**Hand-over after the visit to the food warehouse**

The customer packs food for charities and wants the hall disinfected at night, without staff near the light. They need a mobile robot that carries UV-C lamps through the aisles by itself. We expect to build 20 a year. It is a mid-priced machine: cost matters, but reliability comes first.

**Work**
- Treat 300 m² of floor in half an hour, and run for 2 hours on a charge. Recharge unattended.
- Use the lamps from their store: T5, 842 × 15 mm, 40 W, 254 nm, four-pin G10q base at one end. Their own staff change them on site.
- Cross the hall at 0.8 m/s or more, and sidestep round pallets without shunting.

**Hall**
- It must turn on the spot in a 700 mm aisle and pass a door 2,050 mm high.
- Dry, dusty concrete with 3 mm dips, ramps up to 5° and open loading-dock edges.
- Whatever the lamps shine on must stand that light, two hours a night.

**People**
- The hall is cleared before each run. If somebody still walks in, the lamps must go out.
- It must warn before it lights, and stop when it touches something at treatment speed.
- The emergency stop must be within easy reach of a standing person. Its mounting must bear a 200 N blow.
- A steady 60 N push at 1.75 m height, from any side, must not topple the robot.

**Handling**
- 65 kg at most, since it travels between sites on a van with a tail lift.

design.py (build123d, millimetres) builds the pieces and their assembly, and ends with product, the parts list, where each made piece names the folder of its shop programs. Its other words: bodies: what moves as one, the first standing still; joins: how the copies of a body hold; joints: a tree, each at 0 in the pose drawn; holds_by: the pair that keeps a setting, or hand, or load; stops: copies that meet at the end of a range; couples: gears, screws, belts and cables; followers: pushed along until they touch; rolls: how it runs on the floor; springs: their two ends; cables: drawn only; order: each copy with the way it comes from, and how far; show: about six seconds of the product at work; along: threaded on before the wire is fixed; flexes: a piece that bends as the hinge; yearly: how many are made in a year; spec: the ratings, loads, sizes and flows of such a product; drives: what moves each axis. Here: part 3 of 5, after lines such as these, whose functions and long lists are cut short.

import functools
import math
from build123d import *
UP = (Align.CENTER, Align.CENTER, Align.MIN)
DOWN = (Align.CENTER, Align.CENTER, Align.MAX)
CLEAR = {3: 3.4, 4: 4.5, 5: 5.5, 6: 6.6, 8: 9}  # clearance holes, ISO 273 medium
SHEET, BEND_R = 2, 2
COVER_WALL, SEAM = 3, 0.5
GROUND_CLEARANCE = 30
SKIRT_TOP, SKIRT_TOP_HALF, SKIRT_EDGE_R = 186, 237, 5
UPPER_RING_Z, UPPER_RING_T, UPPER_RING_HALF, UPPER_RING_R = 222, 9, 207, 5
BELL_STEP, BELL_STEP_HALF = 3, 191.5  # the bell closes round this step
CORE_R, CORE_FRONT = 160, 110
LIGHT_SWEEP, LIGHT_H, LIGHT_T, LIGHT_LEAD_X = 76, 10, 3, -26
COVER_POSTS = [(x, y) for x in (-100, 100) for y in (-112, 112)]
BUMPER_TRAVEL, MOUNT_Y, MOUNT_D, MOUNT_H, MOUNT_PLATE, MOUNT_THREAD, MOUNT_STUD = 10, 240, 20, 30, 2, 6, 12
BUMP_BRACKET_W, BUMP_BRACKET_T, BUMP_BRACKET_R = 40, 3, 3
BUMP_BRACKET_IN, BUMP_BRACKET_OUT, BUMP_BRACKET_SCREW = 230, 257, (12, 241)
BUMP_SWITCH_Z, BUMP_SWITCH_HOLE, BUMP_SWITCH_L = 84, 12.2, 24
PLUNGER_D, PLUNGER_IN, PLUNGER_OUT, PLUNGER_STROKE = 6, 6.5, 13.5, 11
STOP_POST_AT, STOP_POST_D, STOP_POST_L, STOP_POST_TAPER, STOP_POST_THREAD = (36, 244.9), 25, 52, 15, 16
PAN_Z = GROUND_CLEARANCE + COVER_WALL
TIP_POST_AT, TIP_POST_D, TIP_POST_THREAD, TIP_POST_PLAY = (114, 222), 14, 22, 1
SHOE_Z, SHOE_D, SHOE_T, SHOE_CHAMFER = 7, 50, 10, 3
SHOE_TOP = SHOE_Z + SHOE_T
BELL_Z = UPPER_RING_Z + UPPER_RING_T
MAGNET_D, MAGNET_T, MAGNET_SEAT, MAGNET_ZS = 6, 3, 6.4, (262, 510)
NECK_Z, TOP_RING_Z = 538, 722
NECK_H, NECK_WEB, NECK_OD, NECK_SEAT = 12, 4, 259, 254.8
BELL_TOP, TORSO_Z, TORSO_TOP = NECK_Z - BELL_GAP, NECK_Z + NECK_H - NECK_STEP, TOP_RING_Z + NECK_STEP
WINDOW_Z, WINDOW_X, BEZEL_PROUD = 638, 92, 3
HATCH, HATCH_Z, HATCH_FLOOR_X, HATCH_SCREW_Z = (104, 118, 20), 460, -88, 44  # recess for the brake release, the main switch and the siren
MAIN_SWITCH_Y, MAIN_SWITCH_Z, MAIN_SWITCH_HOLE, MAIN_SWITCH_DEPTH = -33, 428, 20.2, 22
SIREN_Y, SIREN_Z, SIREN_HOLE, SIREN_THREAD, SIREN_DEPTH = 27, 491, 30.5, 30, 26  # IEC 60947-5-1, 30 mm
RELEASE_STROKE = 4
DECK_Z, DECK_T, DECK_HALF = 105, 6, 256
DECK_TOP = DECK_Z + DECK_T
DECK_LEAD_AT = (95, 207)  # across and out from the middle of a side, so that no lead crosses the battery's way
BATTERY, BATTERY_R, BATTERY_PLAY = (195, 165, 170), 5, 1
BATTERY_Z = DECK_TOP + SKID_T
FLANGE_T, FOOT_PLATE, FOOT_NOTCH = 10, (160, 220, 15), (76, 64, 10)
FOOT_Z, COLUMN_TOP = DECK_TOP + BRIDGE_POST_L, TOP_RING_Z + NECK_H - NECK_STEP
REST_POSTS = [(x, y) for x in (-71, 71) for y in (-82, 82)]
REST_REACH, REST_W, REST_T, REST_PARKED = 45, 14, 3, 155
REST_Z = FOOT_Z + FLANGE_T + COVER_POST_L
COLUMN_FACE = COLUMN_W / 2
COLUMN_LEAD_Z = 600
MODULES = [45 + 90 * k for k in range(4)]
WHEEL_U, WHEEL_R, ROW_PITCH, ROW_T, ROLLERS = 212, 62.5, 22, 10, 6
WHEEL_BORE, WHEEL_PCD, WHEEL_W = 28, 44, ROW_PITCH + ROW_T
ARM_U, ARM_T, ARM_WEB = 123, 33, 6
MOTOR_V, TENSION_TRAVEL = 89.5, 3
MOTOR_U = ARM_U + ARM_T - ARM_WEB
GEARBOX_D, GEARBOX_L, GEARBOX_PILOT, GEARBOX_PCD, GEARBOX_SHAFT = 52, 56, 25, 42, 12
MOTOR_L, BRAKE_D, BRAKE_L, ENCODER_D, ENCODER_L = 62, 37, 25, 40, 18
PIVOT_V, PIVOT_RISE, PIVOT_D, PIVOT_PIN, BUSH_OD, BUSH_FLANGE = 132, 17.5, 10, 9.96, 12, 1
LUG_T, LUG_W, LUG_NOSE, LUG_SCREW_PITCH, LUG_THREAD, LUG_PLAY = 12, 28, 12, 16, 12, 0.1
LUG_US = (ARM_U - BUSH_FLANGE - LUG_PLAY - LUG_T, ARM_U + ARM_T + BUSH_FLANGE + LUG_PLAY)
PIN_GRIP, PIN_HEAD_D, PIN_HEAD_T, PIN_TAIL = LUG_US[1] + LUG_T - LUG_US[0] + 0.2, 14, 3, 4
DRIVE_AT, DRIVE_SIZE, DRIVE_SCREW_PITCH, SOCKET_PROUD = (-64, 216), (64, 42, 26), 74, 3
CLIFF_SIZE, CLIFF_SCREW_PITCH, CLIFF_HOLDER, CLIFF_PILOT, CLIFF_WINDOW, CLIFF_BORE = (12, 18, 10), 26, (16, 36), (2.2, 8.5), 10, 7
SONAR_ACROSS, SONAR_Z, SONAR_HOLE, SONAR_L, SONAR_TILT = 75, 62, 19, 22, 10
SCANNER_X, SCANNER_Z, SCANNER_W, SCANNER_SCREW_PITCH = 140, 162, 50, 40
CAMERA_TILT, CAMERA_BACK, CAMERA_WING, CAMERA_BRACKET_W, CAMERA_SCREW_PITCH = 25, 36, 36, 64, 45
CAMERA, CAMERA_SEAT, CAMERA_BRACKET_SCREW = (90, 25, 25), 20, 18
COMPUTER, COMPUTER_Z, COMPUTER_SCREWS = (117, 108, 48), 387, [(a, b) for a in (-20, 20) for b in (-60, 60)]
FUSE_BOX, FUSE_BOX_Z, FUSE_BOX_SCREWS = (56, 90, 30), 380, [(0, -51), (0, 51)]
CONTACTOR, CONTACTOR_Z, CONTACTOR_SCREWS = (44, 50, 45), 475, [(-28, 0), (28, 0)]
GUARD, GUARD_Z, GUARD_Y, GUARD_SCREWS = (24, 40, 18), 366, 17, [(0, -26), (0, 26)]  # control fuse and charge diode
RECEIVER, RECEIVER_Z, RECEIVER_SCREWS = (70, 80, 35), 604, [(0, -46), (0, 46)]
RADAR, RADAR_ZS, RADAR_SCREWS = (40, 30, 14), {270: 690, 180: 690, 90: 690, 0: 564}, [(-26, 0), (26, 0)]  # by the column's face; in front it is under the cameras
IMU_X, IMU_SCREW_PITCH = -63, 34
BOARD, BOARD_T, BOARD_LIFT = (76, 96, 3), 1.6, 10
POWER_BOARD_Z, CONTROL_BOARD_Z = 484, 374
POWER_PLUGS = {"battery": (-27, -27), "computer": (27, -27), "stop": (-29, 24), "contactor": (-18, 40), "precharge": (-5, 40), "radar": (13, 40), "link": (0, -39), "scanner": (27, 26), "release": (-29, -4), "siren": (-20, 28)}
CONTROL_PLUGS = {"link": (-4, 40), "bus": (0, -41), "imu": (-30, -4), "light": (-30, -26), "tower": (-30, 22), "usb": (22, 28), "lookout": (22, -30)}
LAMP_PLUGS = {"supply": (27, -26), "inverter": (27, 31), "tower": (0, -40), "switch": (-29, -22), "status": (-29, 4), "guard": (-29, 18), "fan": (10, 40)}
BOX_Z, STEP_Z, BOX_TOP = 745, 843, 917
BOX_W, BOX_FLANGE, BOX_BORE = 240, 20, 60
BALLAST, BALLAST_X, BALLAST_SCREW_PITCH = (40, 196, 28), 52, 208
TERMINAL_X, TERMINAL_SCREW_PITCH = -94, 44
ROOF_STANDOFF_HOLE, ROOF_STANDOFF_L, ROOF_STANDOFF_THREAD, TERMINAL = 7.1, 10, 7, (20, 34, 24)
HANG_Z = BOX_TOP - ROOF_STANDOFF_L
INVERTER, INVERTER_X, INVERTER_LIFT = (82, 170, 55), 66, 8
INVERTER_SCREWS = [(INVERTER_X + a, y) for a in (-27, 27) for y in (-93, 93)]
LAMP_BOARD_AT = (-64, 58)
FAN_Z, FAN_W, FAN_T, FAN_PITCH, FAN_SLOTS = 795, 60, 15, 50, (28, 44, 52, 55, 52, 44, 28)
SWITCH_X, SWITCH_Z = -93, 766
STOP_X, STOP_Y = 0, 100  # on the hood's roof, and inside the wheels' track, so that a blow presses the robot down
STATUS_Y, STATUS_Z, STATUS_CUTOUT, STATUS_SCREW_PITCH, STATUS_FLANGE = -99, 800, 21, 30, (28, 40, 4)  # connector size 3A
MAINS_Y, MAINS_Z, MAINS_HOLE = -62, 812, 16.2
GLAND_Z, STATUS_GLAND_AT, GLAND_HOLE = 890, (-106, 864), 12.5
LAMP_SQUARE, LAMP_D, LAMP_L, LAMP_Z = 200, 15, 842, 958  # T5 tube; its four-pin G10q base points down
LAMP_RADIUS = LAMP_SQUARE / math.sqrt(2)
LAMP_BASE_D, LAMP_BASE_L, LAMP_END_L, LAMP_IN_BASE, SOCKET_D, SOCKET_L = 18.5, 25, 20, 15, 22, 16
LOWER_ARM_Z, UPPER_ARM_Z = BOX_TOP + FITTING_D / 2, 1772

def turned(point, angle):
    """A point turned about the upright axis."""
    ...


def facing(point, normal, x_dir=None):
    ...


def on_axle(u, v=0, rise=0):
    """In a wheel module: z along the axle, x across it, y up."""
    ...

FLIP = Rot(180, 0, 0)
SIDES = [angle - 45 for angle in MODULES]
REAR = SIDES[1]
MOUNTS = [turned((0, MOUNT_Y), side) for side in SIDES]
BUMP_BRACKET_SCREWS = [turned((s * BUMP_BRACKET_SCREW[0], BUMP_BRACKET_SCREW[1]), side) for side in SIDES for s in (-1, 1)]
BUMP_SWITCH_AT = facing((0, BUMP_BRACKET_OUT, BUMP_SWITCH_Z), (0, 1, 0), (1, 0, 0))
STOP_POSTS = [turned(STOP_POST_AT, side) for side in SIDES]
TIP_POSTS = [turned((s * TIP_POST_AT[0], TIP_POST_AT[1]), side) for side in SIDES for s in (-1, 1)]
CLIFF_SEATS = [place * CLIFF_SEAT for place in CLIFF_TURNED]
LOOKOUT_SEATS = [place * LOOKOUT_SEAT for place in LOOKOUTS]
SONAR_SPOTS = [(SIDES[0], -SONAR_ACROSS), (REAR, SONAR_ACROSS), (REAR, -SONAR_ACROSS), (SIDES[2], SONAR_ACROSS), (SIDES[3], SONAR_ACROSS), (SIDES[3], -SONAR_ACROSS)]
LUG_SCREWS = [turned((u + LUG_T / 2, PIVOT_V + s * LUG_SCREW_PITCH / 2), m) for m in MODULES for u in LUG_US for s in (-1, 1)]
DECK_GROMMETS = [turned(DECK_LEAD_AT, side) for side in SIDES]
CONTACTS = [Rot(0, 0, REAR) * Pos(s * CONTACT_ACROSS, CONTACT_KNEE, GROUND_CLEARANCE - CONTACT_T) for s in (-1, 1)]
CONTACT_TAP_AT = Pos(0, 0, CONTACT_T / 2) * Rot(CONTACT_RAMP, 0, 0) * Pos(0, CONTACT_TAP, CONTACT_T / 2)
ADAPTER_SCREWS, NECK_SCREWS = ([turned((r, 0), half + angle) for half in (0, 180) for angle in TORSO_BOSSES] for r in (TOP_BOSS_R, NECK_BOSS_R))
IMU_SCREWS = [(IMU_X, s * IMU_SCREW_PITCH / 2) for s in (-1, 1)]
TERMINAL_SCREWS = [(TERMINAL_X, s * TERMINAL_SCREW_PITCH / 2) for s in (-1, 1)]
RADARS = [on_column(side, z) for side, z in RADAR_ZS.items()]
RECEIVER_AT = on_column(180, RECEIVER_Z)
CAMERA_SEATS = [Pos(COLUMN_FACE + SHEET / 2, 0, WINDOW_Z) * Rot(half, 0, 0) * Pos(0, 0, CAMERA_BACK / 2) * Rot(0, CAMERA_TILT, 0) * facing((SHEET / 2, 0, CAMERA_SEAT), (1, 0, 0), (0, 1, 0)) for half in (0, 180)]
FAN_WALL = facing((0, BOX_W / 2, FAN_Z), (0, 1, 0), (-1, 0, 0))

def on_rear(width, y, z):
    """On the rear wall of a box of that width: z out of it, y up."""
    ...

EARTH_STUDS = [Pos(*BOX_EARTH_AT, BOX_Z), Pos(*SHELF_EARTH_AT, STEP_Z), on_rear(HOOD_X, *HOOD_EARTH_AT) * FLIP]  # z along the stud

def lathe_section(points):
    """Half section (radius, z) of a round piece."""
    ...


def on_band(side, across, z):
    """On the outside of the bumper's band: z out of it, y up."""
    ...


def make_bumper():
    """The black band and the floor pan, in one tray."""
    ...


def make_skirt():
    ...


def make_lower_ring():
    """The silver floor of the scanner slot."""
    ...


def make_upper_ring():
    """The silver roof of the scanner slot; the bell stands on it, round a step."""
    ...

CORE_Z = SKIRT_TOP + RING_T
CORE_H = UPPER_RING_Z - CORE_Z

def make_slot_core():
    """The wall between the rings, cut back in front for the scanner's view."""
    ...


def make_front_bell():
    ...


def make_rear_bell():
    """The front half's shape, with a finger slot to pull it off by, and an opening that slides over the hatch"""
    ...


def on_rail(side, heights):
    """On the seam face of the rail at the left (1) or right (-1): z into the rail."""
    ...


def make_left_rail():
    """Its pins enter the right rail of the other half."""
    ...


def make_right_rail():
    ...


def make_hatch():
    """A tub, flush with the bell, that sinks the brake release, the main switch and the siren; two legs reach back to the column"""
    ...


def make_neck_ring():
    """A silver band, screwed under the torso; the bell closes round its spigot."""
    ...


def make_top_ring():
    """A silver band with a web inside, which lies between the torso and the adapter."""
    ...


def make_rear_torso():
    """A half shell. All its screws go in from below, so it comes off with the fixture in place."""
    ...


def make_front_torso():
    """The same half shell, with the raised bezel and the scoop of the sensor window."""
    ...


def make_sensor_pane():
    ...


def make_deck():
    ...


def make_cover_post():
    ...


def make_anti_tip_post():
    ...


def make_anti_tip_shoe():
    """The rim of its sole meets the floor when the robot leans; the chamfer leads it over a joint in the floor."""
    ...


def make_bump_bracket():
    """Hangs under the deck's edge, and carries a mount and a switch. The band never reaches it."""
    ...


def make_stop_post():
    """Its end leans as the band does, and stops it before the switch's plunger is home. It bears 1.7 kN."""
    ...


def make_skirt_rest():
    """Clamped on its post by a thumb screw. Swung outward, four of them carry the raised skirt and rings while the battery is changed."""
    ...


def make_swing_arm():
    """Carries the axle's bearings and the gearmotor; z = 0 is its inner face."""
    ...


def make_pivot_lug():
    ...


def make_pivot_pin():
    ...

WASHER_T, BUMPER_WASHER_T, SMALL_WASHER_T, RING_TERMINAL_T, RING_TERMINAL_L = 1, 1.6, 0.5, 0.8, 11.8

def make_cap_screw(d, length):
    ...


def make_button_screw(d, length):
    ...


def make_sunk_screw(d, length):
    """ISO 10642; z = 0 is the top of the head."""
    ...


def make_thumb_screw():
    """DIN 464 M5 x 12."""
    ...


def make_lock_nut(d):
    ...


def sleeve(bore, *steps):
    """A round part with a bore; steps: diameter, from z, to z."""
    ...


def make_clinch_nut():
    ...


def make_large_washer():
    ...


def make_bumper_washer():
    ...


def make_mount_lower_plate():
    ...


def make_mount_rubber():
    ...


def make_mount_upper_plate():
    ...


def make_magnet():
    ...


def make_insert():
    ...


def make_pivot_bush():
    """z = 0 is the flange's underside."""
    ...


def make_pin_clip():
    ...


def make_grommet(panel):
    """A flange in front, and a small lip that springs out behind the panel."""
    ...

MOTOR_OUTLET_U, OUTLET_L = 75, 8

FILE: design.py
def make_motor():
    with BuildPart() as motor:
        add(sleeve(0, (GEARBOX_D, -GEARBOX_L - MOTOR_L, -GEARBOX_L)))
        chamfer(motor.edges().filter_by(GeomType.CIRCLE), 1)
        with Locations(facing((0, 0, MOTOR_OUTLET_U - MOTOR_U), (1, 0, 0))):  # plug for the phases and the brake
            Cylinder(7, GEARBOX_D / 2 + OUTLET_L, align=UP)
    return motor.part


BRAKE_END = -GEARBOX_L - MOTOR_L - BRAKE_L
ENCODER_LEAD_RISE = 31


def make_brake():
    return sleeve(0, (BRAKE_D, BRAKE_END, BRAKE_END + BRAKE_L))


def make_encoder():
    with BuildPart() as encoder:
        add(sleeve(0, (ENCODER_D, BRAKE_END - ENCODER_L, BRAKE_END)))
        fillet(encoder.edges().group_by(Axis.Z)[0], 2)
        with Locations((0, 0, BRAKE_END - 2)):  # angled plug
            Box(12, ENCODER_LEAD_RISE + 4, 12, align=(Align.CENTER, Align.MIN, Align.MAX))
    return encoder.part


# ---------------------------------------------------------------- Bought electrics


def cased_unit(size, screws, hole=CLEAR[4], fins=0, r=3, sockets=()):
    """A case on a 2 mm mounting plate, with fins along y if it gives off heat, and keyed sockets for leads of the diameters given"""
    span = [max(size[k], 2 * max(abs(p[k]) for p in screws) + 10) for k in (0, 1)]
    with BuildPart() as unit:
        with BuildSketch():
            RectangleRounded(*span, 2)
            with Locations(*screws):
                Circle(hole / 2, mode=Mode.SUBTRACT)
        extrude(amount=SHEET)
        with BuildSketch(Plane.XY.offset(SHEET)):
            RectangleRounded(size[0], size[1], r)
        extrude(amount=size[2] - SHEET)
        if fins:
            with Locations((0, 0, size[2])), GridLocations((size[0] - 8) / fins, 0, fins, 1):
                Box(4, size[1], 8, align=DOWN, mode=Mode.SUBTRACT)
        for place, d in sockets:
            with Locations(place):
                Box(d + 3, d + 3, 2 * SOCKET_PROUD)
                with Locations((0, d / 2 + 1, SOCKET_PROUD)):
                    Box(1.5, 1, SOCKET_PROUD, align=DOWN, mode=Mode.SUBTRACT)
    return unit.part


def on_case(size, way, along, z):
    """On a wall of a case, the one that faces the way (x, y): z out of it."""
    x, y = way
    return facing((x * size[0] / 2 + abs(y) * along, y * size[1] / 2 + abs(x) * along, z), (x, y, 0), (-y, x, 0))


DRIVE_SOCKETS = {name: (on_case(DRIVE_SIZE, way, along, z), d) for name, way, along, z, d in (
    ("encoder", (0, 1), 25, 11.5, 4), ("motor", (0, 1), 13, 15, 6), ("bus out", (0, 1), -18, 8, 4),
    ("bus in", (1, 0), -13, 8, 4), ("supply", (1, 0), -13, 19, 6))}
DRIVE_PLACE = Pos(*DRIVE_AT, DECK_Z) * FLIP
CLIFF_SOCKETS = [(Pos(0, s * 4, CLIFF_SIZE[2]), 3) for s in (-1, 1)]
RADAR_SOCKETS = [(on_case(RADAR, (0, -1), s * 12, 8), 3) for s in (1, -1)]
RECEIVER_SOCKETS = [(on_case(RECEIVER, (1, 0), -26, 18), 4), (on_case(RECEIVER, (-1, 0), COLUMN_LEAD_Z - RECEIVER_Z, 18), 4), (on_case(RECEIVER, (1, 0), -10, 18), 3)]  # power board, stop button, bumper
BALLAST_LEAD_Z, BALLAST_LAMP_Y, BALLAST_MAINS_Y, BALLAST_STATUS_Y = 14, 4.5, 40, 70
BALLAST_SOCKETS = [(on_case(BALLAST, (side, 0), s * y, BALLAST_LEAD_Z), 4) for side, ys in ((1, (BALLAST_LAMP_Y, BALLAST_MAINS_Y, BALLAST_STATUS_Y)), (-1, (BALLAST_MAINS_Y, BALLAST_STATUS_Y))) for y in ys for s in (-1, 1)]


def make_motor_drive():
    return cased_unit(DRIVE_SIZE, [(s * DRIVE_SCREW_PITCH / 2, 0) for s in (-1, 1)], sockets=DRIVE_SOCKETS.values())


def make_computer():
    return cased_unit(COMPUTER, COMPUTER_SCREWS, fins=12)


def make_fuse_box():
    with BuildPart() as box:
        add(cased_unit(FUSE_BOX, FUSE_BOX_SCREWS))
        with Locations((0, 0, FUSE_BOX[2])), GridLocations(24, 10, 2, 3):  # blade fuses
            Box(19, 5, 5, align=UP)
    return box.part


def make_contactor():
    return cased_unit(CONTACTOR, CONTACTOR_SCREWS, r=10)


def make_guard():
    """The covered case of the control fuse, and of the charge diode."""
    return cased_unit(GUARD, GUARD_SCREWS)


def make_stop_receiver():
    return cased_unit(RECEIVER, RECEIVER_SCREWS, sockets=RECEIVER_SOCKETS)


def make_radar():
    return cased_unit(RADAR, RADAR_SCREWS, sockets=RADAR_SOCKETS)


def make_imu():
    return cased_unit((24, 24, 14), [(0, y) for _, y in IMU_SCREWS])


def make_ballast():
    return cased_unit(BALLAST, [(0, s * BALLAST_SCREW_PITCH / 2) for s in (-1, 1)], sockets=BALLAST_SOCKETS)


def make_mains_terminal():
    return cased_unit(TERMINAL, [(0, y) for _, y in TERMINAL_SCREWS])


def make_cliff_sensor():
    """It looks through its mounting plate."""
    with BuildPart() as sensor:
        add(cased_unit(CLIFF_SIZE, [(0, s * CLIFF_SCREW_PITCH / 2) for s in (-1, 1)], CLEAR[3], r=1, sockets=CLIFF_SOCKETS))
        Cylinder(CLIFF_BORE / 2 - 1, 1, align=UP, mode=Mode.SUBTRACT)
    return sensor.part


def snap_in_body(hole, length, panel):
    """The barrel of a unit that is pushed into a round hole: two sprung wings catch behind the panel."""
    r = hole / 2
    with BuildPart() as body:
        Cylinder(r - 0.1, length, align=DOWN)
        with BuildSketch(Plane.YZ):
            Polygon((r - 1, -12), (r - 0.4, -12), (r + 0.6, -panel - 0.1), (r - 1, -panel - 0.1), align=None)
            mirror(about=Plane.YZ)
        extrude(amount=1.5, both=True)
    return body.part


def make_sonar():
    """Its tilted face makes up for the lean of the band"""
    with BuildPart() as sonar:
        Cylinder(SONAR_HOLE / 2 + 2, 6, align=UP)
        with Locations(Pos(0, 0, 3) * Rot(-SONAR_TILT, 0, 0)):
            Box(2 * SONAR_HOLE, 2 * SONAR_HOLE, 6, align=UP, mode=Mode.SUBTRACT)
        add(snap_in_body(SONAR_HOLE, SONAR_L, COVER_WALL))
    return sonar.part


def make_bump_switch_body():
    with BuildPart() as body:
        Cylinder(BUMP_SWITCH_HOLE / 2 + 2, 1.5, align=UP)
        add(snap_in_body(BUMP_SWITCH_HOLE, BUMP_SWITCH_L, BUMP_BRACKET_T))
        with Locations((0, 0, 1.5)):
            Hole(PLUNGER_D / 2 + 0.1, 1.5 + PLUNGER_IN + PLUNGER_STROKE)
    return body.part


def make_bump_plunger():
    with BuildPart() as plunger:
        add(sleeve(0, (PLUNGER_D, -PLUNGER_IN, PLUNGER_OUT)))
        fillet(plunger.edges().group_by(Axis.Z)[-1], 2.5)
    return plunger.part


def make_inverter():
    """A finned case between two end plates, whose feet hold it over the fixture's screws"""
    with BuildPart() as inverter:
        with Locations((0, 0, INVERTER_LIFT)):
            Box(*INVERTER, align=UP)
        with Locations((0, 0, INVERTER_LIFT + INVERTER[2])), GridLocations(9, 0, 8, 1):
            Box(4, INVERTER[1], 5, align=DOWN, mode=Mode.SUBTRACT)
        for s in (-1, 1):
            with Locations((0, s * (INVERTER[1] - SHEET) / 2)):
                Box(INVERTER[0], SHEET, INVERTER_LIFT, align=UP)
            with Locations((0, s * (INVERTER[1] / 2 + 7))):
                Box(INVERTER[0], 14, SHEET, align=UP)
        with Locations(*[(x - INVERTER_X, y) for x, y in INVERTER_SCREWS]):
            Hole(CLEAR[4] / 2)
    return inverter.part


BATTERY_PLUGS, BATTERY_PLUGS_Z = (16, 76, 34), BATTERY_Z + 132
BATTERY_HANDLE, BATTERY_HANDLE_RISE = (32, 100, 12), 100


def make_battery():
    with BuildPart() as battery:
        Box(*BATTERY, align=UP)
        fillet(battery.edges(), BATTERY_R)
        with Locations((-BATTERY[0] / 2, 0, BATTERY_PLUGS_Z - BATTERY_Z)):  # keyed sockets for drives, control and charge
            Box(*BATTERY_PLUGS, align=(Align.MAX, Align.CENTER, Align.MIN))
        with BuildSketch(Plane.XY.offset(BATTERY_HANDLE_RISE)):
            with Locations((-BATTERY[0] / 2, 0)):
                RectangleRounded(2 * BATTERY_HANDLE[0], BATTERY_HANDLE[1], 20)
                RectangleRounded(2 * BATTERY_HANDLE[0] - 14, BATTERY_HANDLE[1] - 14, 13, mode=Mode.SUBTRACT)
        extrude(amount=BATTERY_HANDLE[2])
    return battery.part


def make_scanner():
    with BuildPart() as scanner:
        with BuildSketch():
            RectangleRounded(SCANNER_W, SCANNER_W, 5)
        extrude(amount=34)
        with Locations((0, 0, 34)):
            Cone(24, 21, 36, align=UP)
        with GridLocations(0, SCANNER_SCREW_PITCH, 1, 2):
            Cylinder(3 / 2, 6, align=UP, mode=Mode.SUBTRACT)
    return scanner.part


def make_camera():
    with BuildPart() as camera:
        with BuildSketch():
            SlotOverall(*CAMERA[:2])
        extrude(amount=CAMERA[2])
        with GridLocations(CAMERA_SCREW_PITCH, 0, 2, 1):
            Cylinder(3 / 2, 5, align=UP, mode=Mode.SUBTRACT)
        with Locations(*[(x, 0, CAMERA[2]) for x in (-32, -18, 3, 32)]):  # lenses and projector
            Cylinder(4, 1, align=DOWN, mode=Mode.SUBTRACT)
    return camera.part


def make_light_strip():
    with BuildPart() as strip:
        revolve(lathe_section([(CORE_R, -LIGHT_H / 2), (CORE_R + LIGHT_T, -LIGHT_H / 2), (CORE_R + LIGHT_T, LIGHT_H / 2), (CORE_R, LIGHT_H / 2)]), Axis.Z, LIGHT_SWEEP)
    return strip.part


CONTACT_DEPTH, BLOCK_L, BLOCK_PITCH, ENTRY_PITCH = 47, 38, 10, 28


def make_stop_body():
    with BuildPart() as body:
        add(sleeve(0, (29.5, 0, 11), (22, -13, 0)))
        fillet(body.edges().group_by(Axis.Z)[-1], 1.2)
        with Locations((0, 0, 11)):
            Cylinder(9.17, 6, align=DOWN, mode=Mode.SUBTRACT)
    return body.part


def make_stop_head():
    with BuildPart() as head:
        with Locations((0, 0, 39)):
            Cylinder(40 / 2, 19, align=DOWN)
        fillet(head.edges().group_by(Axis.Z)[-1], 9.5)
        fillet(head.edges().group_by(Axis.Z)[0], 1.5)
        with Locations((0, 0, 10.2)):
            Cylinder(9.02, 26, align=UP)
        with BuildSketch(Plane.XY.offset(39)):  # arrows that show the way to release it
            for angle in (0, 120, 240):
                SlotArc(CenterArc((0, 0), 7.6, angle, 60), 1.4)
                with Locations(Rot(0, 0, angle) * Pos(7.6, 0) * Rot(0, 0, 30)):
                    RegularPolygon(2.8, 3)
        extrude(amount=-0.7, mode=Mode.SUBTRACT)
    return head.part


def make_panel_nut():
    """As it sits behind a 2 mm panel."""
    with BuildPart() as nut:
        with Locations((0, 0, -SHEET)):
            Cylinder(29 / 2, 6, align=DOWN)
            with PolarLocations(29 / 2, 12):
                Cylinder(1.45, 6, align=DOWN, mode=Mode.SUBTRACT)
        Hole(22 / 2)
    return nut.part


def contact_blocks():
    """A coupling on the body's end, and two blocks."""
    with BuildPart() as block:
        with BuildSketch(Plane.XY.offset(-13)):
            RectangleRounded(29.5, 29.5, 2)
        extrude(amount=-6)
        with Locations((0, 0, -CONTACT_DEPTH)), GridLocations(BLOCK_PITCH, 0, 2, 1):
            Box(BLOCK_PITCH - 0.3, BLOCK_L, CONTACT_DEPTH - 19, align=UP)
    return block.part


def make_screw_contacts():
    """The wires enter at the blocks' ends, under sunk screws."""
    with BuildPart() as block:
        add(contact_blocks())
        with Locations((0, 0, -CONTACT_DEPTH)):
            with GridLocations(BLOCK_PITCH, BLOCK_L, 2, 2), Locations((0, 0, 8)):
                Box(4.5, 12, 4.5, mode=Mode.SUBTRACT)
            with GridLocations(BLOCK_PITCH, ENTRY_PITCH, 2, 2):
                Cylinder(3.25, 3, align=UP, mode=Mode.SUBTRACT)
                with Locations((0, 0, 1)):
                    Cylinder(5.5 / 2, 2.4, align=UP)
                    Box(5.5, 1, 1.6, mode=Mode.SUBTRACT)
    return block.part


def make_push_in_contacts():
    """The wires are pushed into spring terminals in the blocks' backs."""
    with BuildPart() as block:
        add(contact_blocks())
        with Locations((0, 0, -CONTACT_DEPTH)), GridLocations(BLOCK_PITCH, ENTRY_PITCH, 2, 2):
            Cylinder(3.5 / 2, 8, align=UP, mode=Mode.SUBTRACT)
    return block.part


def make_switch_body():
    with BuildPart() as body:
        add(sleeve(0, (32, 0, 10), (22, -13, 0)))
        fillet(body.edges().group_by(Axis.Z)[-1], 2)
        with Locations((0, 0, 10)):
            Cylinder(9.1, 12, align=DOWN, mode=Mode.SUBTRACT)
    return body.part


def make_switch_knob():
    """Round, with a sunk face and a notch in its rim that shows how it stands."""
    with BuildPart() as knob:
        add(sleeve(0, (18, -1.9, 18), (27, 18, 36)))
        fillet(knob.edges().group_by(Axis.Z)[-1], 3)
        with Locations((0, 0, 36)):
            Cone(7, 9, 1.5, align=DOWN, mode=Mode.SUBTRACT)
            Box(2, 14, 1.5, align=(Align.CENTER, Align.MIN, Align.MAX), mode=Mode.SUBTRACT)
    return knob.part


def make_release_button():
    """Flush in its bezel; it springs back when the finger leaves it"""
    with BuildPart() as button:
        add(sleeve(0, (18, RELEASE_STROKE - 2, 10)))
        fillet(button.edges().group_by(Axis.Z)[-1], 1)
    return button.part


def make_siren():
    """The sound leaves by a ring of ports in its face"""
    with BuildPart() as siren:
        add(sleeve(0, (36, 0, 12), (SIREN_THREAD, -14, 0), (SIREN_THREAD - 2, -SIREN_DEPTH, -14)))
        fillet(siren.edges().group_by(Axis.Z)[-1], 2)
        with Locations((0, 0, 12)), PolarLocations(9, 6):
            Hole(2.5, 6)
    return siren.part


def make_siren_nut():
    with BuildPart() as nut:
        add(sleeve(SIREN_THREAD, (38, -6, 0)))
        with PolarLocations(38 / 2, 12):
            Cylinder(1.45, 6, align=DOWN, mode=Mode.SUBTRACT)
    return nut.part


def make_main_switch_body():
    """Two sprung wings catch behind the panel."""
    wing = [(9, -COVER_WALL - 0.1), (10.7, -COVER_WALL - 0.1), (9.6, -12), (9, -12)]
    with BuildPart() as body:
        add(sleeve(0, (23, 0, 2), (19.9, -14, 0)))
        fillet(body.edges().group_by(Axis.Z)[-1], 1)
        with BuildSketch(Plane.XZ):
            Polygon(*wing[::-1], align=None)
            mirror(about=Plane.YZ)
        extrude(amount=2, both=True)
        Sphere(8.5, mode=Mode.SUBTRACT)
        with Locations((0, 0, -MAIN_SWITCH_DEPTH)), GridLocations(0, 7, 1, 2):
            Box(4.8, 0.8, MAIN_SWITCH_DEPTH - 14, align=UP)
    return body.part


def make_main_switch_rocker():
    with BuildPart() as rocker:
        Sphere(8.3)
        with Locations(Rot(10, 0, 0) * Pos(0, 0, 3.5)):
            Box(20, 20, 10, align=UP, mode=Mode.SUBTRACT)
    return rocker.part


def make_status_socket():
    with BuildPart() as socket:
        with BuildSketch():
            RectangleRounded(*STATUS_FLANGE)
            with GridLocations(0, STATUS_SCREW_PITCH, 1, 2):
                Circle(CLEAR[3] / 2, mode=Mode.SUBTRACT)
        extrude(amount=SHEET)
        with BuildSketch(Plane.XY.offset(-14)):
            RectangleRounded(STATUS_CUTOUT - 0.4, STATUS_CUTOUT - 0.4, 2)
        extrude(amount=26)
    return socket.part


STATUS_PLUG_OUT, STATUS_LEAD_RISE = 28, 17


def make_status_plug():
    """An angled hood that hangs down over the socket."""
    with BuildPart() as plug:
        with BuildSketch(Plane.YZ):
            Polygon((26, 5), (-38, 5), (-38, 14), (-14, STATUS_PLUG_OUT), (26, STATUS_PLUG_OUT), align=None)
        extrude(amount=14, both=True)
        fillet(plug.edges(), 3)
        with BuildSketch():
            RectangleRounded(STATUS_CUTOUT - 0.44, STATUS_CUTOUT - 0.44, 2)
        extrude(amount=12, mode=Mode.SUBTRACT)
    return plug.part


MAINS_SOCKET_TAIL, MAINS_PLUG_OUT = 15, 50.5


def make_mains_socket():
    """M12 with female contacts, so that nothing live can be touched with the plug out."""
    with BuildPart() as socket:
        add(sleeve(0, (20, 0, 4), (16, -MAINS_SOCKET_TAIL, 0)))
        with Locations((0, 0, 4)):
            Cylinder(12 / 2, 9, align=DOWN, mode=Mode.SUBTRACT)
    return socket.part


def make_mains_plug():
    return sleeve(0, (12, -4.5, 4), (20, 4, 9.5), (19, 9.5, MAINS_PLUG_OUT - 10), (17.4, MAINS_PLUG_OUT - 10, MAINS_PLUG_OUT))


def make_fan_frame():
    with BuildPart() as frame:
        with BuildSketch():
            RectangleRounded(FAN_W, FAN_W, 4)
            Circle(57 / 2, mode=Mode.SUBTRACT)
            with GridLocations(FAN_PITCH, FAN_PITCH, 2, 2):
                Circle(4.3 / 2, mode=Mode.SUBTRACT)
        extrude(amount=FAN_T)
        with BuildSketch():
            Circle(14)
            with PolarLocations(21, 4):
                Rectangle(16, 3)
        extrude(amount=2.4)
        Cylinder(3, 11, align=UP)
    return frame.part


def make_fan_rotor():
    with BuildPart() as rotor:
        add(sleeve(0, (29, 2.6, 14)))
        with Locations(*[Rot(0, 0, 360 * k / 7) * Pos(20, 0, 8.5) * Rot(40, 0, 0) for k in range(7)]):
            Box(14, 13, 1)
        Cylinder(3.05, 11.1, align=UP, mode=Mode.SUBTRACT)
    return rotor.part


def make_lamp_tube():
    """Two return wires run along the quartz to the far filament"""
    bare = LAMP_L - LAMP_BASE_L - LAMP_END_L
    with BuildPart() as tube:
        with Locations((0, 0, LAMP_BASE_L - LAMP_IN_BASE)):
            Cylinder(LAMP_D / 2, bare + 2 * LAMP_IN_BASE, align=UP)
        with Locations((0, 0, LAMP_BASE_L)), PolarLocations(LAMP_D / 2 + 0.3, 2, 150, 120):
            Cylinder(0.4, bare, align=UP)
    return tube.part


LAMP_PINS = [(a * 3.95, b * 3.15) for a in (-1, 1) for b in (-1, 1)]  # G10q


def lamp_cap(length):
    """A ceramic end of the lamp; the tube is cemented into it."""
    with BuildPart() as cap:
        Cylinder(LAMP_BASE_D / 2, length, align=UP)
        chamfer(cap.edges().filter_by(GeomType.CIRCLE), 0.8)
        with Locations((0, 0, length)):
            Hole(LAMP_D / 2 + 0.05, LAMP_IN_BASE)
    return cap.part


def make_lamp_base():
    with BuildPart() as base:
        add(lamp_cap(LAMP_BASE_L))
        with Locations(*LAMP_PINS):
            Cylinder(2.4 / 2, 7, align=DOWN)
    return base.part


def make_lamp_end():
    return lamp_cap(LAMP_END_L)


def make_lamp_socket():
    with BuildPart() as socket:
        Cylinder(SOCKET_D / 2, SOCKET_L, align=DOWN)
        with Locations(*LAMP_PINS):
            Hole(2.4 / 2, 8)
    return socket.part



BEND_DIAMETERS = 3.2


def lead(d, points, turn=0, body="frame", moving=0, finish="black rubber"):
    """A cable along straight runs with round bends; its first points, as many as moving says, ride on the body."""
    points = [Vector(*p).rotate(Axis.Z, turn) for p in points]
    ways = [(b - a).normalized() for a, b in zip(points, points[1:])]
    marks = [(points[0], ways[0])]
    for point, a, b in zip(points[1:], ways, ways[1:]):
        run = BEND_DIAMETERS * d * math.tan(math.radians(a.get_angle(b)) / 2)
        marks += [(point - a * run, a), (point + b * run, b)]
    marks.append((points[-1], ways[-1]))
    marks = [m for k, m in enumerate(marks) if k in (0, len(marks) - 1) or min((m[0] - marks[k - 1][0]).length, (m[0] - marks[-1][0]).length) > 1.5]
    return {"d": d, "finish": finish, "through": [[body if k < moving else "frame", [round(v, 2) for v in p], [round(v, 3) for v in w]] for k, (p, w) in enumerate(marks)]}


def loop(d, points, *inside):
    """A cable that hangs in a smooth curve from a plug behind the box to a gland, and runs on inside the hood."""
    places = [Vector(*p) for p in (*points, inside[0])]
    ways = [Vector(-1, 0, 0), *[((b - a).normalized() + (c - b).normalized()).normalized() for a, b, c in zip(places, places[1:], places[2:])]]
    cable = lead(d, inside)
    return {**cable, "through": [["frame", [round(v, 2) for v in p], [round(v, 3) for v in w]] for p, w in zip(places, ways)] + cable["through"]}


def board_lead(z, plug, lane):
    """From a plug of a board on the column's right face, out to its lane."""
    return [(plug[0], -COLUMN_FACE - BOARD_LIFT - BOARD_T, z + plug[1]), (plug[0], -lane, z + plug[1])]


def power_lead(name, lane):
    return board_lead(POWER_BOARD_Z, POWER_PLUGS[name], lane)


def control_lead(name, lane):
    return board_lead(CONTROL_BOARD_Z, CONTROL_PLUGS[name], lane)


def lamp_board_lead(name, z):
    x, y = (a + b for a, b in zip(LAMP_BOARD_AT, LAMP_PLUGS[name]))
    return [(x, y, BOX_Z + BOARD_LIFT + BOARD_T), (x, y, z)]


def out_of(place, reach):
    """From the mouth of a socket straight out."""
    return [tuple((place * Pos(0, 0, SOCKET_PROUD + z)).position) for z in (0, reach)]


def drive_lead(name, reach):
    return out_of(DRIVE_PLACE * DRIVE_SOCKETS[name][0], reach)


def through_deck(offset, *heights):
    return [(DECK_LEAD_AT[0] + offset[0], DECK_LEAD_AT[1] + offset[1], z) for z in heights]


def wheel_leads(k):
    """To a drive: phases and brake, encoder and Hall sensors, and the bus from the drive before it."""
    side, in_side = SIDES[k], lambda *points: [turned(p, 45) for p in points]
    encoder_u, encoder_z = MOTOR_U + BRAKE_END - 2, WHEEL_R + ENCODER_LEAD_RISE
    phases = in_side((MOTOR_OUTLET_U, MOTOR_V + GEARBOX_D / 2 + OUTLET_L, WHEEL_R), (MOTOR_OUTLET_U, 146, WHEEL_R))
    signals = in_side((encoder_u, MOTOR_V, encoder_z), (91, MOTOR_V, encoder_z), (91, 146, encoder_z))
    leads = [lead(6, [*phases, *drive_lead("motor", 11)[::-1]], side, f"arm {k + 1}", 1),
             lead(4, [*signals, drive_lead("encoder", 0)[0]], side, f"arm {k + 1}", 1, "grey rubber")]
    if side != SIDES[2]:
        leads.append(lead(4, [*[turned(p, -90) for p in drive_lead("bus out", 15)], *drive_lead("bus in", 58)[::-1]], side, finish="violet rubber"))
    return leads


def bump_lead(side):
    """The bump switches are in series: each gets its lead from the one before it, the first from the stop receiver."""
    x, y, low, high = BUMP_SWITCH_HOLE / 2 - 0.7, BUMP_BRACKET_OUT - BUMP_SWITCH_L + 4, BUMP_SWITCH_Z - 9, DECK_Z - 8
    arrive = [(x, y, BUMP_SWITCH_Z - 2.5), (19, y, low), (30, 221, low)]
    if side == SIDES[2]:
        riser = [turned(p, side) for p in (*arrive, *through_deck((5, 0), low, 130), (100, 170, 130))]
        return lead(3, [*riser, (-30, -118, 160), (-16, -102, 240), (-16, -102, 420), (-44, -100, 480), *out_of(RECEIVER_AT * RECEIVER_SOCKETS[2][0], 44)[::-1]], finish="yellow rubber")
    leave = [turned(p, -90) for p in ((-x, y, BUMP_SWITCH_Z - 2.5), (-19, y, low), (-66, 184, low), (-92, 158, high))]
    return lead(3, [*arrive, (62, 188, high), *leave[::-1]], side, finish="yellow rubber")


def supply_lead(x, z, way, side):
    """From a fuse, down beside the battery, round under the skirt and through the deck to a drive."""
    start = [(x, COLUMN_FACE + FUSE_BOX[2], FUSE_BOX_Z - 32), (x, 104, FUSE_BOX_Z - 32), (x, 104, z)]
    socket, before = drive_lead("supply", 88)
    return lead(6, [*start, *[(*p, z) for p in way], *[turned(p, side) for p in (*through_deck((-2, -4), z, socket[2]), before, socket)]], finish="red rubber")


def cliff_lead(n, socket, reach=17):
    return out_of(CLIFF_SEATS[n % len(CLIFF_SEATS)] * CLIFF_SOCKETS[socket][0], reach)


def lookout_lead(n, socket):
    return out_of(LOOKOUT_SEATS[n] * CLIFF_SOCKETS[socket][0], 11)


def round_post(s, z):
    """From under a cliff sensor round the outside of the anti-tip post on that side (1 or -1), clear of it through the bumper's travel."""
    x, y = TIP_POST_AT
    return [(s * (x + across), y + out, z) for across, out in ((25, -5), (21, 16), (-4, 24))]

def band_leads(k):
    """The sensors' bus in the bumper: round a corner, then along the foot of the band by way of that side's sonars."""
    side, z = SIDES[k], PAN_Z + 10
    along = lambda *points: [turned(p, side) for p in points]
    hops, hop = [[*cliff_lead(2 * k, 1, 14), *cliff_lead(2 * k + 1, 0, 14)[::-1]]], [*cliff_lead(2 * k + 1, 1), *along(*round_post(1, z))]
    for across in (SONAR_ACROSS, 0, -SONAR_ACROSS):
        if (side, across) in SONAR_SPOTS:
            arrive, leave = (tuple((on_band(side, across, SONAR_Z) * Pos(x, -SONAR_HOLE / 2 + 0.5, 4 - SONAR_L)).position) for x in (-3, 3))
            hops.append([*hop, (*arrive[:2], z), arrive])
            hop = [leave, (*leave[:2], z)]
        elif not across:
            hop += along((40, 254, z), (-40, 254, z))
    if side != REAR:  # the rear's second sonar ends the bus
        hops.append([*hop, *along(*round_post(-1, z)[::-1]), *cliff_lead(2 * k + 2, 0)[::-1]])
    return [lead(3, hop, body="bumper", moving=4 * len(hop), finish="violet rubber") for hop in hops]


CHARGE_TERMINALS = [place * CONTACT_TAP_AT * Rot(0, 0, 180) for place in CONTACTS]


def charge_lead(n, slack, offset, rise, way, finish):
    """From a contact's terminal in a loop, which lets the bumper down, then up through the deck."""
    start = tuple((CHARGE_TERMINALS[n] * Pos(RING_TERMINAL_L, 0, 2)).position)
    x, y, low = turned(start, -REAR)
    points = [(x - 14, y, low), *slack, *through_deck(offset, slack[-1][2], rise)]
    return lead(4, [start, *[turned(p, REAR) for p in points], *way], body="bumper", moving=1, finish=finish)


def lamp_lead(module):
    """From the back of a socket through the lower arm and the hub to its ballast."""
    x, y = (math.copysign(BALLAST_LAMP_Y, v) for v in turned((1, 0), module))
    socket, low, z = turned((LAMP_RADIUS, 0), module), LOWER_ARM_Z - 10, HANG_Z - BALLAST_LEAD_Z
    arm = [turned(p, module) for p in ((100, 0, low), (60, 0, LOWER_ARM_Z))]
    ballast = math.copysign(BALLAST_X - BALLAST[0] / 2 - SOCKET_PROUD, x)
    return lead(4, [(*socket, LAMP_Z - SOCKET_L), (*socket, low), *arm, (x, y, LOWER_ARM_Z), (x, y, z), (ballast, y, z)], finish="white rubber")


def enable_lead(k):
    """One of four wires, to and from each of the enable switch's two contacts."""
    z, block, entry = SWITCH_Z + 6 + 5 * k, (k // 2 - 0.5) * BLOCK_PITCH, (k % 2 - 0.5) * ENTRY_PITCH
    plug = [(x, y + 5 * (k - 1.5), height) for x, y, height in lamp_board_lead("switch", z)]
    return lead(2, [*plug, (SWITCH_X, -5, z), *[(SWITCH_X + entry, y, SWITCH_Z + block) for y in (-55, CONTACT_DEPTH - BOX_W / 2 - 7)]], finish="yellow rubber")


def radar_lead(n, socket):
    return out_of(RADARS[n] * RADAR_SOCKETS[socket][0], 11)


def harness():
    plugs_x, plugs_top = -BATTERY[0] / 2 - BATTERY_PLUGS[0] / 2, BATTERY_PLUGS_Z + BATTERY_PLUGS[2]
    contactor_y, computer_x, computer_y, tabs_x = COLUMN_FACE + 22, COLUMN_FACE + 22, -COMPUTER[0] / 2, HATCH_FLOOR_X + MAIN_SWITCH_DEPTH
    slot_z, release_x, block_y = CORE_Z + CORE_H / 2, HATCH_FLOOR_X + CONTACT_DEPTH - 8, BLOCK_PITCH / 2
    box_in, inverter_face, light_y = -BOX_W / 2, INVERTER_X - INVERTER[0] / 2, math.sqrt(CORE_R**2 - LIGHT_LEAD_X**2)
    hang_z, status_z, (status_y, status_in_z) = HANG_Z - BALLAST_LEAD_Z, STATUS_Z + STATUS_LEAD_RISE, STATUS_GLAND_AT
    guard_x, stop_back, terminal_back = -COLUMN_FACE - GUARD[2], BOX_TOP - CONTACT_DEPTH, TERMINAL_X - TERMINAL[0] / 2
    ballast_in, ballast_out = (BALLAST_X + s * (BALLAST[0] / 2 + SOCKET_PROUD) for s in (-1, 1))
    (battery_x, _, battery_z), _ = power_lead("battery", 0)
    box_earth, shelf_earth, hood_earth = (tuple((stud * Pos(RING_TERMINAL_L, 0, SHEET + 2)).position) for stud in EARTH_STUDS)
    cameras = [tuple((seat * Pos(s * CAMERA[0] / 2, 0, CAMERA[2] / 2)).position) for seat, s in zip(CAMERA_SEATS, (-1, 1))]
    bus_in = drive_lead("bus in", 88)
    to_band = [turned(p, REAR) for p in (*drive_lead("bus out", 13), (-82, 179, 62), (-92, 222, 52), *round_post(-1, 52)[::-1])]
    return [
        # Supply of the base
        lead(8, [(plugs_x, 12, plugs_top), (plugs_x, 12, 352), (-70, contactor_y - 2, 420), (-70, contactor_y + 6, CONTACTOR_Z), (-CONTACTOR[0] / 2, contactor_y + 6, CONTACTOR_Z)], finish="red rubber"),
        lead(8, [(12, contactor_y, CONTACTOR_Z - CONTACTOR[1] / 2), (12, contactor_y, FUSE_BOX_Z + FUSE_BOX[1] / 2)], finish="red rubber"),
        lead(8, [(plugs_x, 28, plugs_top), (plugs_x, 28, 322), (-72, 58, 350), (-FUSE_BOX[0] / 2, 58, 350)]),
        lead(4, [(plugs_x, -18, plugs_top), (plugs_x, -18, GUARD_Z - 12), (guard_x, -18, GUARD_Z - 12)], finish="red rubber"),
        lead(4, [(-51, -24, GUARD_Z + GUARD[1] / 2), (-51, -24, 396), *[(x, MAIN_SWITCH_Y, MAIN_SWITCH_Z - 3.5) for x in (-51, tabs_x)]], finish="red rubber"),
        lead(4, [(plugs_x, -31, plugs_top), (plugs_x, -31, 335), (-70, -58, 392), (-70, -60, 420), (-62, -84, battery_z - 5), (battery_x, -84, battery_z - 5), (battery_x, -COLUMN_FACE - BOARD_LIFT - BOARD_T, battery_z - 4)]),
        lead(4, [*[(x, MAIN_SWITCH_Y, MAIN_SWITCH_Z + 3.5) for x in (tabs_x, -52)], (-52, -76, POWER_BOARD_Z + POWER_PLUGS["battery"][1] + 2), *power_lead("battery", 74)[::-1]], finish="red rubber"),
        charge_lead(1, [(26, 206, 50), (60, 210, 60)], (4, -2), 130, [(-90, 92, 130), (-90, 92, 350), (-86, 12, GUARD_Z + 4), (guard_x, 12, GUARD_Z + 4)], "red rubber"),
        lead(4, [(guard_x, 12, GUARD_Z - 12), (plugs_x, -3, GUARD_Z - 12), (plugs_x, -3, plugs_top)], finish="red rubber"),
        charge_lead(0, [(-76, 222, 69), (0, 226, 62), (60, 222, 66)], (4, 3), 140, [(-85, 99, 140), (-85, 99, 340), (-46, 99, 340), (-46, 64, 362), (-FUSE_BOX[0] / 2, 64, 362)], "black rubber"),
        supply_lead(-7, 160, [(30, 176)], SIDES[0]),
        supply_lead(-20, 160, [(-62, 142), (-140, 138)], SIDES[1]),
        supply_lead(7, 170, [(52, 160), (150, 146), (186, 60), (186, -60), (140, -160)], SIDES[2]),
        supply_lead(20, 160, [(62, 140), (140, 134), (204, 50)], SIDES[3]),
        *[cable for k in range(4) for cable in wheel_leads(k)],
        lead(3, [*cliff_lead(4, 0), *to_band[::-1]], body="bumper", moving=2, finish="violet rubber"),
        *[cable for k in range(4) for cable in band_leads(k)],
        lead(3, [*control_lead("lookout", 92), (CONTROL_PLUGS["lookout"][0], -92, 280), (44, -112, 256), (104, -112, 250), *lookout_lead(0, 0)[::-1]], finish="violet rubber"),
        lead(3, [*lookout_lead(0, 1), *lookout_lead(1, 0)[::-1]], finish="violet rubber"),
        # Stop circuit, brake release, control and sensors
        lead(4, [*power_lead("stop", 76), *out_of(RECEIVER_AT * RECEIVER_SOCKETS[0][0], 24)[::-1]], finish="yellow rubber"),
        *[bump_lead(side) for side in SIDES],
        lead(2.4, [*power_lead("precharge", 70), (-54, -64, 546), (-66, 58, 546), (-12, 92, 500), (-12, 92, FUSE_BOX_Z + 32), (-12, COLUMN_FACE + FUSE_BOX[2], FUSE_BOX_Z + 32)], finish="red rubber"),
        lead(3, [*power_lead("siren", 62), (-50, -56, 522), (-50, SIREN_Y, 522), (-50, SIREN_Y, SIREN_Z), (HATCH_FLOOR_X + SIREN_DEPTH, SIREN_Y, SIREN_Z)]),
        lead(3, [*power_lead("contactor", 64), (-50, -52, 538), (-58, 52, 538), (0, contactor_y, 538), (0, contactor_y, CONTACTOR_Z + CONTACTOR[1] / 2)], finish="yellow rubber"),
        lead(3, [*power_lead("release", 66), (release_x, -56, HATCH_Z + 31), *[(release_x, -block_y, HATCH_Z + z) for z in (31, BLOCK_L / 2 - 5)]], finish="yellow rubber"),
        lead(3, [*[(release_x, -12, z) for z in (GUARD_Z + GUARD[1] / 2, 424)], *[(release_x, -block_y, HATCH_Z - z) for z in (26, BLOCK_L / 2 - 5)]], finish="red rubber"),
        lead(3, [*power_lead("radar", 64), (24, -56, 630), *radar_lead(0, 0)[::-1]], finish="yellow rubber"),
        *[lead(3, [*radar_lead(0, 1), (-48, -48, radar_lead(0, 1)[1][2]), *radar_lead(1, 0)[::-1]], turn, finish="yellow rubber") for turn in (0, -90)],
        lead(3, [*radar_lead(2, 1), (32, 54, 630), (46, 54, radar_lead(3, 0)[1][2]), *radar_lead(3, 0)[::-1]], finish="yellow rubber"),
        lead(4, [*power_lead("computer", 80), (computer_x, -80, POWER_BOARD_Z + POWER_PLUGS["computer"][1]), (computer_x, -80, 425), (computer_x, computer_y, 425)], finish="red rubber"),
        lead(5, [*power_lead("link", 68), *control_lead("link", 68)[::-1]], finish="grey rubber"),
        lead(4, [*control_lead("usb", 76), (computer_x - 12, -76, CONTROL_BOARD_Z + CONTROL_PLUGS["usb"][1]), (computer_x - 12, computer_y, CONTROL_BOARD_Z + CONTROL_PLUGS["usb"][1])]),
        lead(4, [*control_lead("bus", 100), (0, -100, 151), *[turned(p, SIDES[2]) for p in ((60, 217, 135), *through_deck((-2, 5), 135, bus_in[0][2]), *bus_in[::-1])]], finish="violet rubber"),
        lead(3, [*control_lead("imu", 66), (IMU_X + 6, -62, 360), (IMU_X, -44, 339), (IMU_X, 0, 339), (IMU_X, 0, FOOT_Z + FLANGE_T + 14)], finish="grey rubber"),
        lead(3, [*control_lead("light", 112), (-30, -112, slot_z), (LIGHT_LEAD_X + 3, -130, slot_z), (LIGHT_LEAD_X + 3, -light_y, slot_z)]),
        lead(3, [(LIGHT_LEAD_X - 3, 0.5 - light_y, slot_z), *[(x, y, slot_z) for x, y in ((LIGHT_LEAD_X - 3, -140), (-78, -116), (-112, -84), (-146, -34), (-146, 34), (-112, 84), (-78, 116), (LIGHT_LEAD_X, 140), (LIGHT_LEAD_X, light_y))]]),
        lead(5, [(SCANNER_X, -SCANNER_W / 2, 172), (SCANNER_X, -93, 172), (88, -93, 172), (88, -93, 322), (computer_x + 22, -80, 360), (computer_x + 20, computer_y, 360)], finish="blue rubber"),
        lead(3, [*power_lead("scanner", 88), (POWER_PLUGS["scanner"][0], -88, 470), (74, -88, 448), (95, -72, 420), (95, -72, 340), (95, -88, 305), (95, -88, 178), (SCANNER_X - 10, -88, 178), (SCANNER_X - 10, -SCANNER_W / 2, 178)], finish="red rubber"),
        *[lead(4, [(x, y, z), (x, lane, z), (x, lane, 520), (computer_x, port, 480), (computer_x, port, COMPUTER_Z + COMPUTER[1] / 2)]) for (x, y, z), lane, port in zip(cameras, (-70, -62), (-44, -32))],
        # Up the column to the box
        lead(7, [(4, COLUMN_FACE + FUSE_BOX[2], FUSE_BOX_Z + 32), (4, 100, FUSE_BOX_Z + 32), (4, 100, COLUMN_LEAD_Z), (4, 6, COLUMN_LEAD_Z), (4, 6, 790), *lamp_board_lead("supply", 790)[::-1]], finish="red rubber"),
        lead(4, [*control_lead("tower", 94), (-30, -94, 540), (0, -70, COLUMN_LEAD_Z), (0, -6, COLUMN_LEAD_Z), (0, -6, 778), *lamp_board_lead("tower", 778)[::-1]], finish="grey rubber"),
        lead(4, [*out_of(RECEIVER_AT * RECEIVER_SOCKETS[1][0], 24), (-5, 62, COLUMN_LEAD_Z), (-6, 2, COLUMN_LEAD_Z), (-7, 2, 766), (-30, -60, 766), *[(x, STATUS_Y - 5, STATUS_Z) for x in (-50, box_in + 14)]], finish="yellow rubber"),
        lead(3, [*radar_lead(3, 1), (48, -66, radar_lead(3, 1)[1][2]), (6, -64, COLUMN_LEAD_Z), (6, -5, COLUMN_LEAD_Z), (6, -5, 806), *lamp_board_lead("guard", 806)[::-1]], finish="yellow rubber"),
        # In the box, and the two loops behind it
        lead(7, [*lamp_board_lead("inverter", 790), (0, 72, 790), (inverter_face, 72, 790)], finish="red rubber"),
        *[enable_lead(k) for k in range(4)],
        lead(3, [*lamp_board_lead("status", 798), (-84, -20, 798), (-84, STATUS_Y + 3, STATUS_Z), (box_in + 14, STATUS_Y + 3, STATUS_Z)], finish="grey rubber"),
        lead(2.5, [*lamp_board_lead("fan", FAN_Z), (-48, BOX_W / 2 - 10, FAN_Z), (-FAN_W / 2, BOX_W / 2 - 10, FAN_Z)]),
        lead(5, [(inverter_face, MAINS_Y, 795), (-20, MAINS_Y, 795), (-60, MAINS_Y, MAINS_Z), (box_in + MAINS_SOCKET_TAIL, MAINS_Y, MAINS_Z)]),
        loop(5, [(box_in - MAINS_PLUG_OUT, MAINS_Y, MAINS_Z), (-228, -57, 808), (-251, -40, 833), (-226, -15, 872), (-170, 0, GLAND_Z)], (-150, 0, GLAND_Z), (terminal_back, 0, GLAND_Z)),
        loop(4, [(box_in - STATUS_PLUG_OUT, STATUS_Y, status_z), (-168, -98, status_z + 2), (-182, -100, 836), (-168, -104, 858)], (-148, status_y, status_in_z), (-100, status_y, status_in_z),
             *[(STOP_X + ENTRY_PITCH / 2, STOP_Y - block_y, z) for z in (stop_back - 16, stop_back)]),
        # In the hood
        lead(3, [*[(STOP_X - ENTRY_PITCH / 2, STOP_Y + block_y, z) for z in (stop_back + 7, stop_back - 12)],
                 *[(-ballast_out - 13, BALLAST_STATUS_Y, z) for z in (stop_back - 12, hang_z)], (-ballast_out, BALLAST_STATUS_Y, hang_z)], finish="grey rubber"),
        lead(3, [(-ballast_in, BALLAST_STATUS_Y, hang_z), (ballast_in, BALLAST_STATUS_Y, hang_z)], finish="grey rubber"),
        lead(4, [(TERMINAL_X, -TERMINAL[1] / 2, hang_z), (TERMINAL_X, -BALLAST_MAINS_Y, hang_z), (-ballast_out, -BALLAST_MAINS_Y, hang_z)], finish="white rubber"),
        lead(4, [(-ballast_in, -BALLAST_MAINS_Y, hang_z), (ballast_in, -BALLAST_MAINS_Y, hang_z)], finish="white rubber"),
        *[lamp_lead(module) for module in MODULES],
        # Earth: lower box, shelf and hood each have a stud of their own
        lead(2.4, [box_earth, (6, *box_earth[1:]), (6, -78, 770), (inverter_face, -78, 770)], finish="green rubber"),
        lead(2.4, [shelf_earth, (-64, *shelf_earth[1:]), (-64, shelf_earth[1], 828), (6, -78, 828), (6, -78, 780), (inverter_face, -78, 780)], finish="green rubber"),
        lead(2.4, [hood_earth, (hood_earth[0], 10, hood_earth[2]), (terminal_back, 10, hood_earth[2])], finish="green rubber"),
    ]


# ---------------------------------------------------------------- Assembly

if __name__ == "__main__":
    modules = [Rot(0, 0, angle) for angle in MODULES]
    halves = [Rot(0, 0, 0), Rot(0, 0, 180)]
    sides = [Rot(0, 0, side) for side in SIDES]
    roof_z, shelf_z = BELL_Z + BELL_STEP, STEP_Z + SHEET
    wheel_u = WHEEL_U - WHEEL_W / 2
    cups = [m * Pos(LAMP_RADIUS, 0, 0) for m in modules]
    ballasts = [half * Pos(-BALLAST_X, 0, HANG_Z) * FLIP for half in halves]
    rests = [Pos(x, y, REST_Z) * Rot(0, 0, math.copysign(REST_PARKED if x > 0 else 180 - REST_PARKED, y)) for x, y in REST_POSTS]
    inside_fan = FAN_WALL * Pos(0, 0, -SHEET) * FLIP
    on_box_rear = lambda y, z: on_rear(BOX_W, y, z)

    def each(shape, *places):
        """Copies in every wheel module."""
        return [m * place * shape for m in modules for place in places]

    def at(shape, spots, z, way=Pos()):
        return [Pos(x, y, z) * way * shape for x, y in spots]

    def on(shape, places, way=Pos()):
        return [place * way * shape for place in places]

    assembly = Compound(children=[
        Pos(0, 0, DECK_Z) * make_deck(),  # Deck-1
        Pos() * make_bumper(),  # Bumper-1
        Pos() * make_skirt(),  # Skirt-1
        Pos(0, 0, SKIRT_TOP) * make_lower_ring(),  # Lower ring-1
        Pos(0, 0, CORE_Z) * make_slot_core(),  # Slot core-1
        *on(make_light_strip(), halves, Pos(0, 0, CORE_Z + CORE_H / 2) * Rot(0, 0, 90 - LIGHT_SWEEP / 2)),  # LED strip
        Pos(0, 0, UPPER_RING_Z) * make_upper_ring(),  # Upper ring-1
        Pos() * make_front_bell(),  # Front bell-1
        halves[1] * make_rear_bell(),  # Rear bell-1
        halves[1] * make_hatch(),  # Hatch-1
        *on(make_left_rail(), halves),  # Left rail
        *on(make_right_rail(), halves),  # Right rail
        *on(make_magnet(), [half * seat for half in halves for side in (1, -1) for seat in on_rail(side, MAGNET_ZS)]),  # Magnet
        Pos(0, 0, NECK_Z) * make_neck_ring(),  # Neck ring-1
        *at(make_button_screw(4, 12), NECK_SCREWS, TORSO_Z - NECK_WEB, FLIP),  # Neck screw
        Pos(0, 0, TOP_RING_Z) * make_top_ring(),  # Top ring-1
        Pos() * make_front_torso(),  # Front torso-1
        halves[1] * make_rear_torso(),  # Rear torso-1
        facing((WINDOW_X, 0, WINDOW_Z), (1, 0, 0), (0, 1, 0)) * make_sensor_pane(),  # Sensor pane-1
        *at(make_insert(), NECK_SCREWS, TORSO_Z, FLIP),  # Torso insert
        *at(make_cover_post(), COVER_POSTS, DECK_TOP),  # Cover post
        *at(make_cover_post(), REST_POSTS, FOOT_Z + FLANGE_T),  # Cover post
        *at(make_button_screw(5, 16), COVER_POSTS, DECK_Z, FLIP),  # Post screw
        *at(make_button_screw(5, 20), REST_POSTS, FOOT_Z, FLIP),  # Rest post screw
        *on(make_skirt_rest(), rests),  # Skirt rest
        *at(make_thumb_screw(), REST_POSTS, REST_Z + REST_T),  # Thumb screw
        *on(make_bump_bracket(), sides),  # Bump bracket
        *at(make_button_screw(4, 12), BUMP_BRACKET_SCREWS, DECK_TOP),  # Bump bracket screw
        *at(make_clinch_nut(), BUMP_BRACKET_SCREWS, DECK_Z - BUMP_BRACKET_T, FLIP),  # Bump clinch nut
        *on(make_bump_switch_body(), sides, BUMP_SWITCH_AT),  # Bump switch body
        *on(make_bump_plunger(), sides, BUMP_SWITCH_AT),  # Bump switch plunger
        *at(make_mount_upper_plate(), MOUNTS, PAN_Z),  # Mount upper plate
        *at(make_mount_rubber(), MOUNTS, PAN_Z),  # Mount rubber
        *at(make_mount_lower_plate(), MOUNTS, PAN_Z),  # Mount lower plate
        *at(make_lock_nut(6), MOUNTS, PAN_Z + MOUNT_H + BUMP_BRACKET_T),  # Mount nut
        *at(make_stop_post(), STOP_POSTS, DECK_Z - STOP_POST_L),  # Stop post
        *at(make_cap_screw(6, 20), STOP_POSTS, DECK_TOP),  # Stop post screw
        *at(make_anti_tip_post(), TIP_POSTS, SHOE_TOP),  # Anti-tip post
        *at(make_cap_screw(8, 25), TIP_POSTS, DECK_TOP),  # Anti-tip post screw, thread lock
        *at(make_anti_tip_shoe(), TIP_POSTS, SHOE_Z),  # Anti-tip shoe
        *at(make_sunk_screw(8, 25), TIP_POSTS, SHOE_Z, FLIP),  # Shoe screw, thread lock
        *at(make_bumper_washer(), MOUNTS, GROUND_CLEARANCE, FLIP),  # Bumper washer
        *at(make_large_washer(), COVER_POSTS, roof_z),  # Cover washer
        *at(make_button_screw(6, 10), MOUNTS, GROUND_CLEARANCE - BUMPER_WASHER_T, FLIP),  # Bumper screw
        *at(make_cap_screw(5, 60), COVER_POSTS, roof_z + WASHER_T),  # Ring screw
        *at(make_grommet(DECK_T), DECK_GROMMETS, DECK_TOP),  # Deck grommet

        *each(make_swing_arm(), on_axle(ARM_U)),  # Swing arm
        *each(make_pivot_bush(), on_axle(ARM_U, PIVOT_V, PIVOT_RISE) * FLIP, on_axle(ARM_U + ARM_T, PIVOT_V, PIVOT_RISE)),  # Pivot bush
        *each(make_pivot_lug(), *[on_axle(u, PIVOT_V, PIVOT_RISE) for u in LUG_US]),  # Pivot lug
        *at(make_cap_screw(5, 16), LUG_SCREWS, DECK_TOP),  # Lug screw
        *each(make_pivot_pin(), on_axle(LUG_US[1] + LUG_T, PIVOT_V, PIVOT_RISE) * FLIP),  # Pivot pin
        *each(make_pin_clip(), on_axle(LUG_US[1] + LUG_T - PIN_GRIP, PIVOT_V, PIVOT_RISE) * FLIP * Rot(0, 0, -90)),  # Pin clip
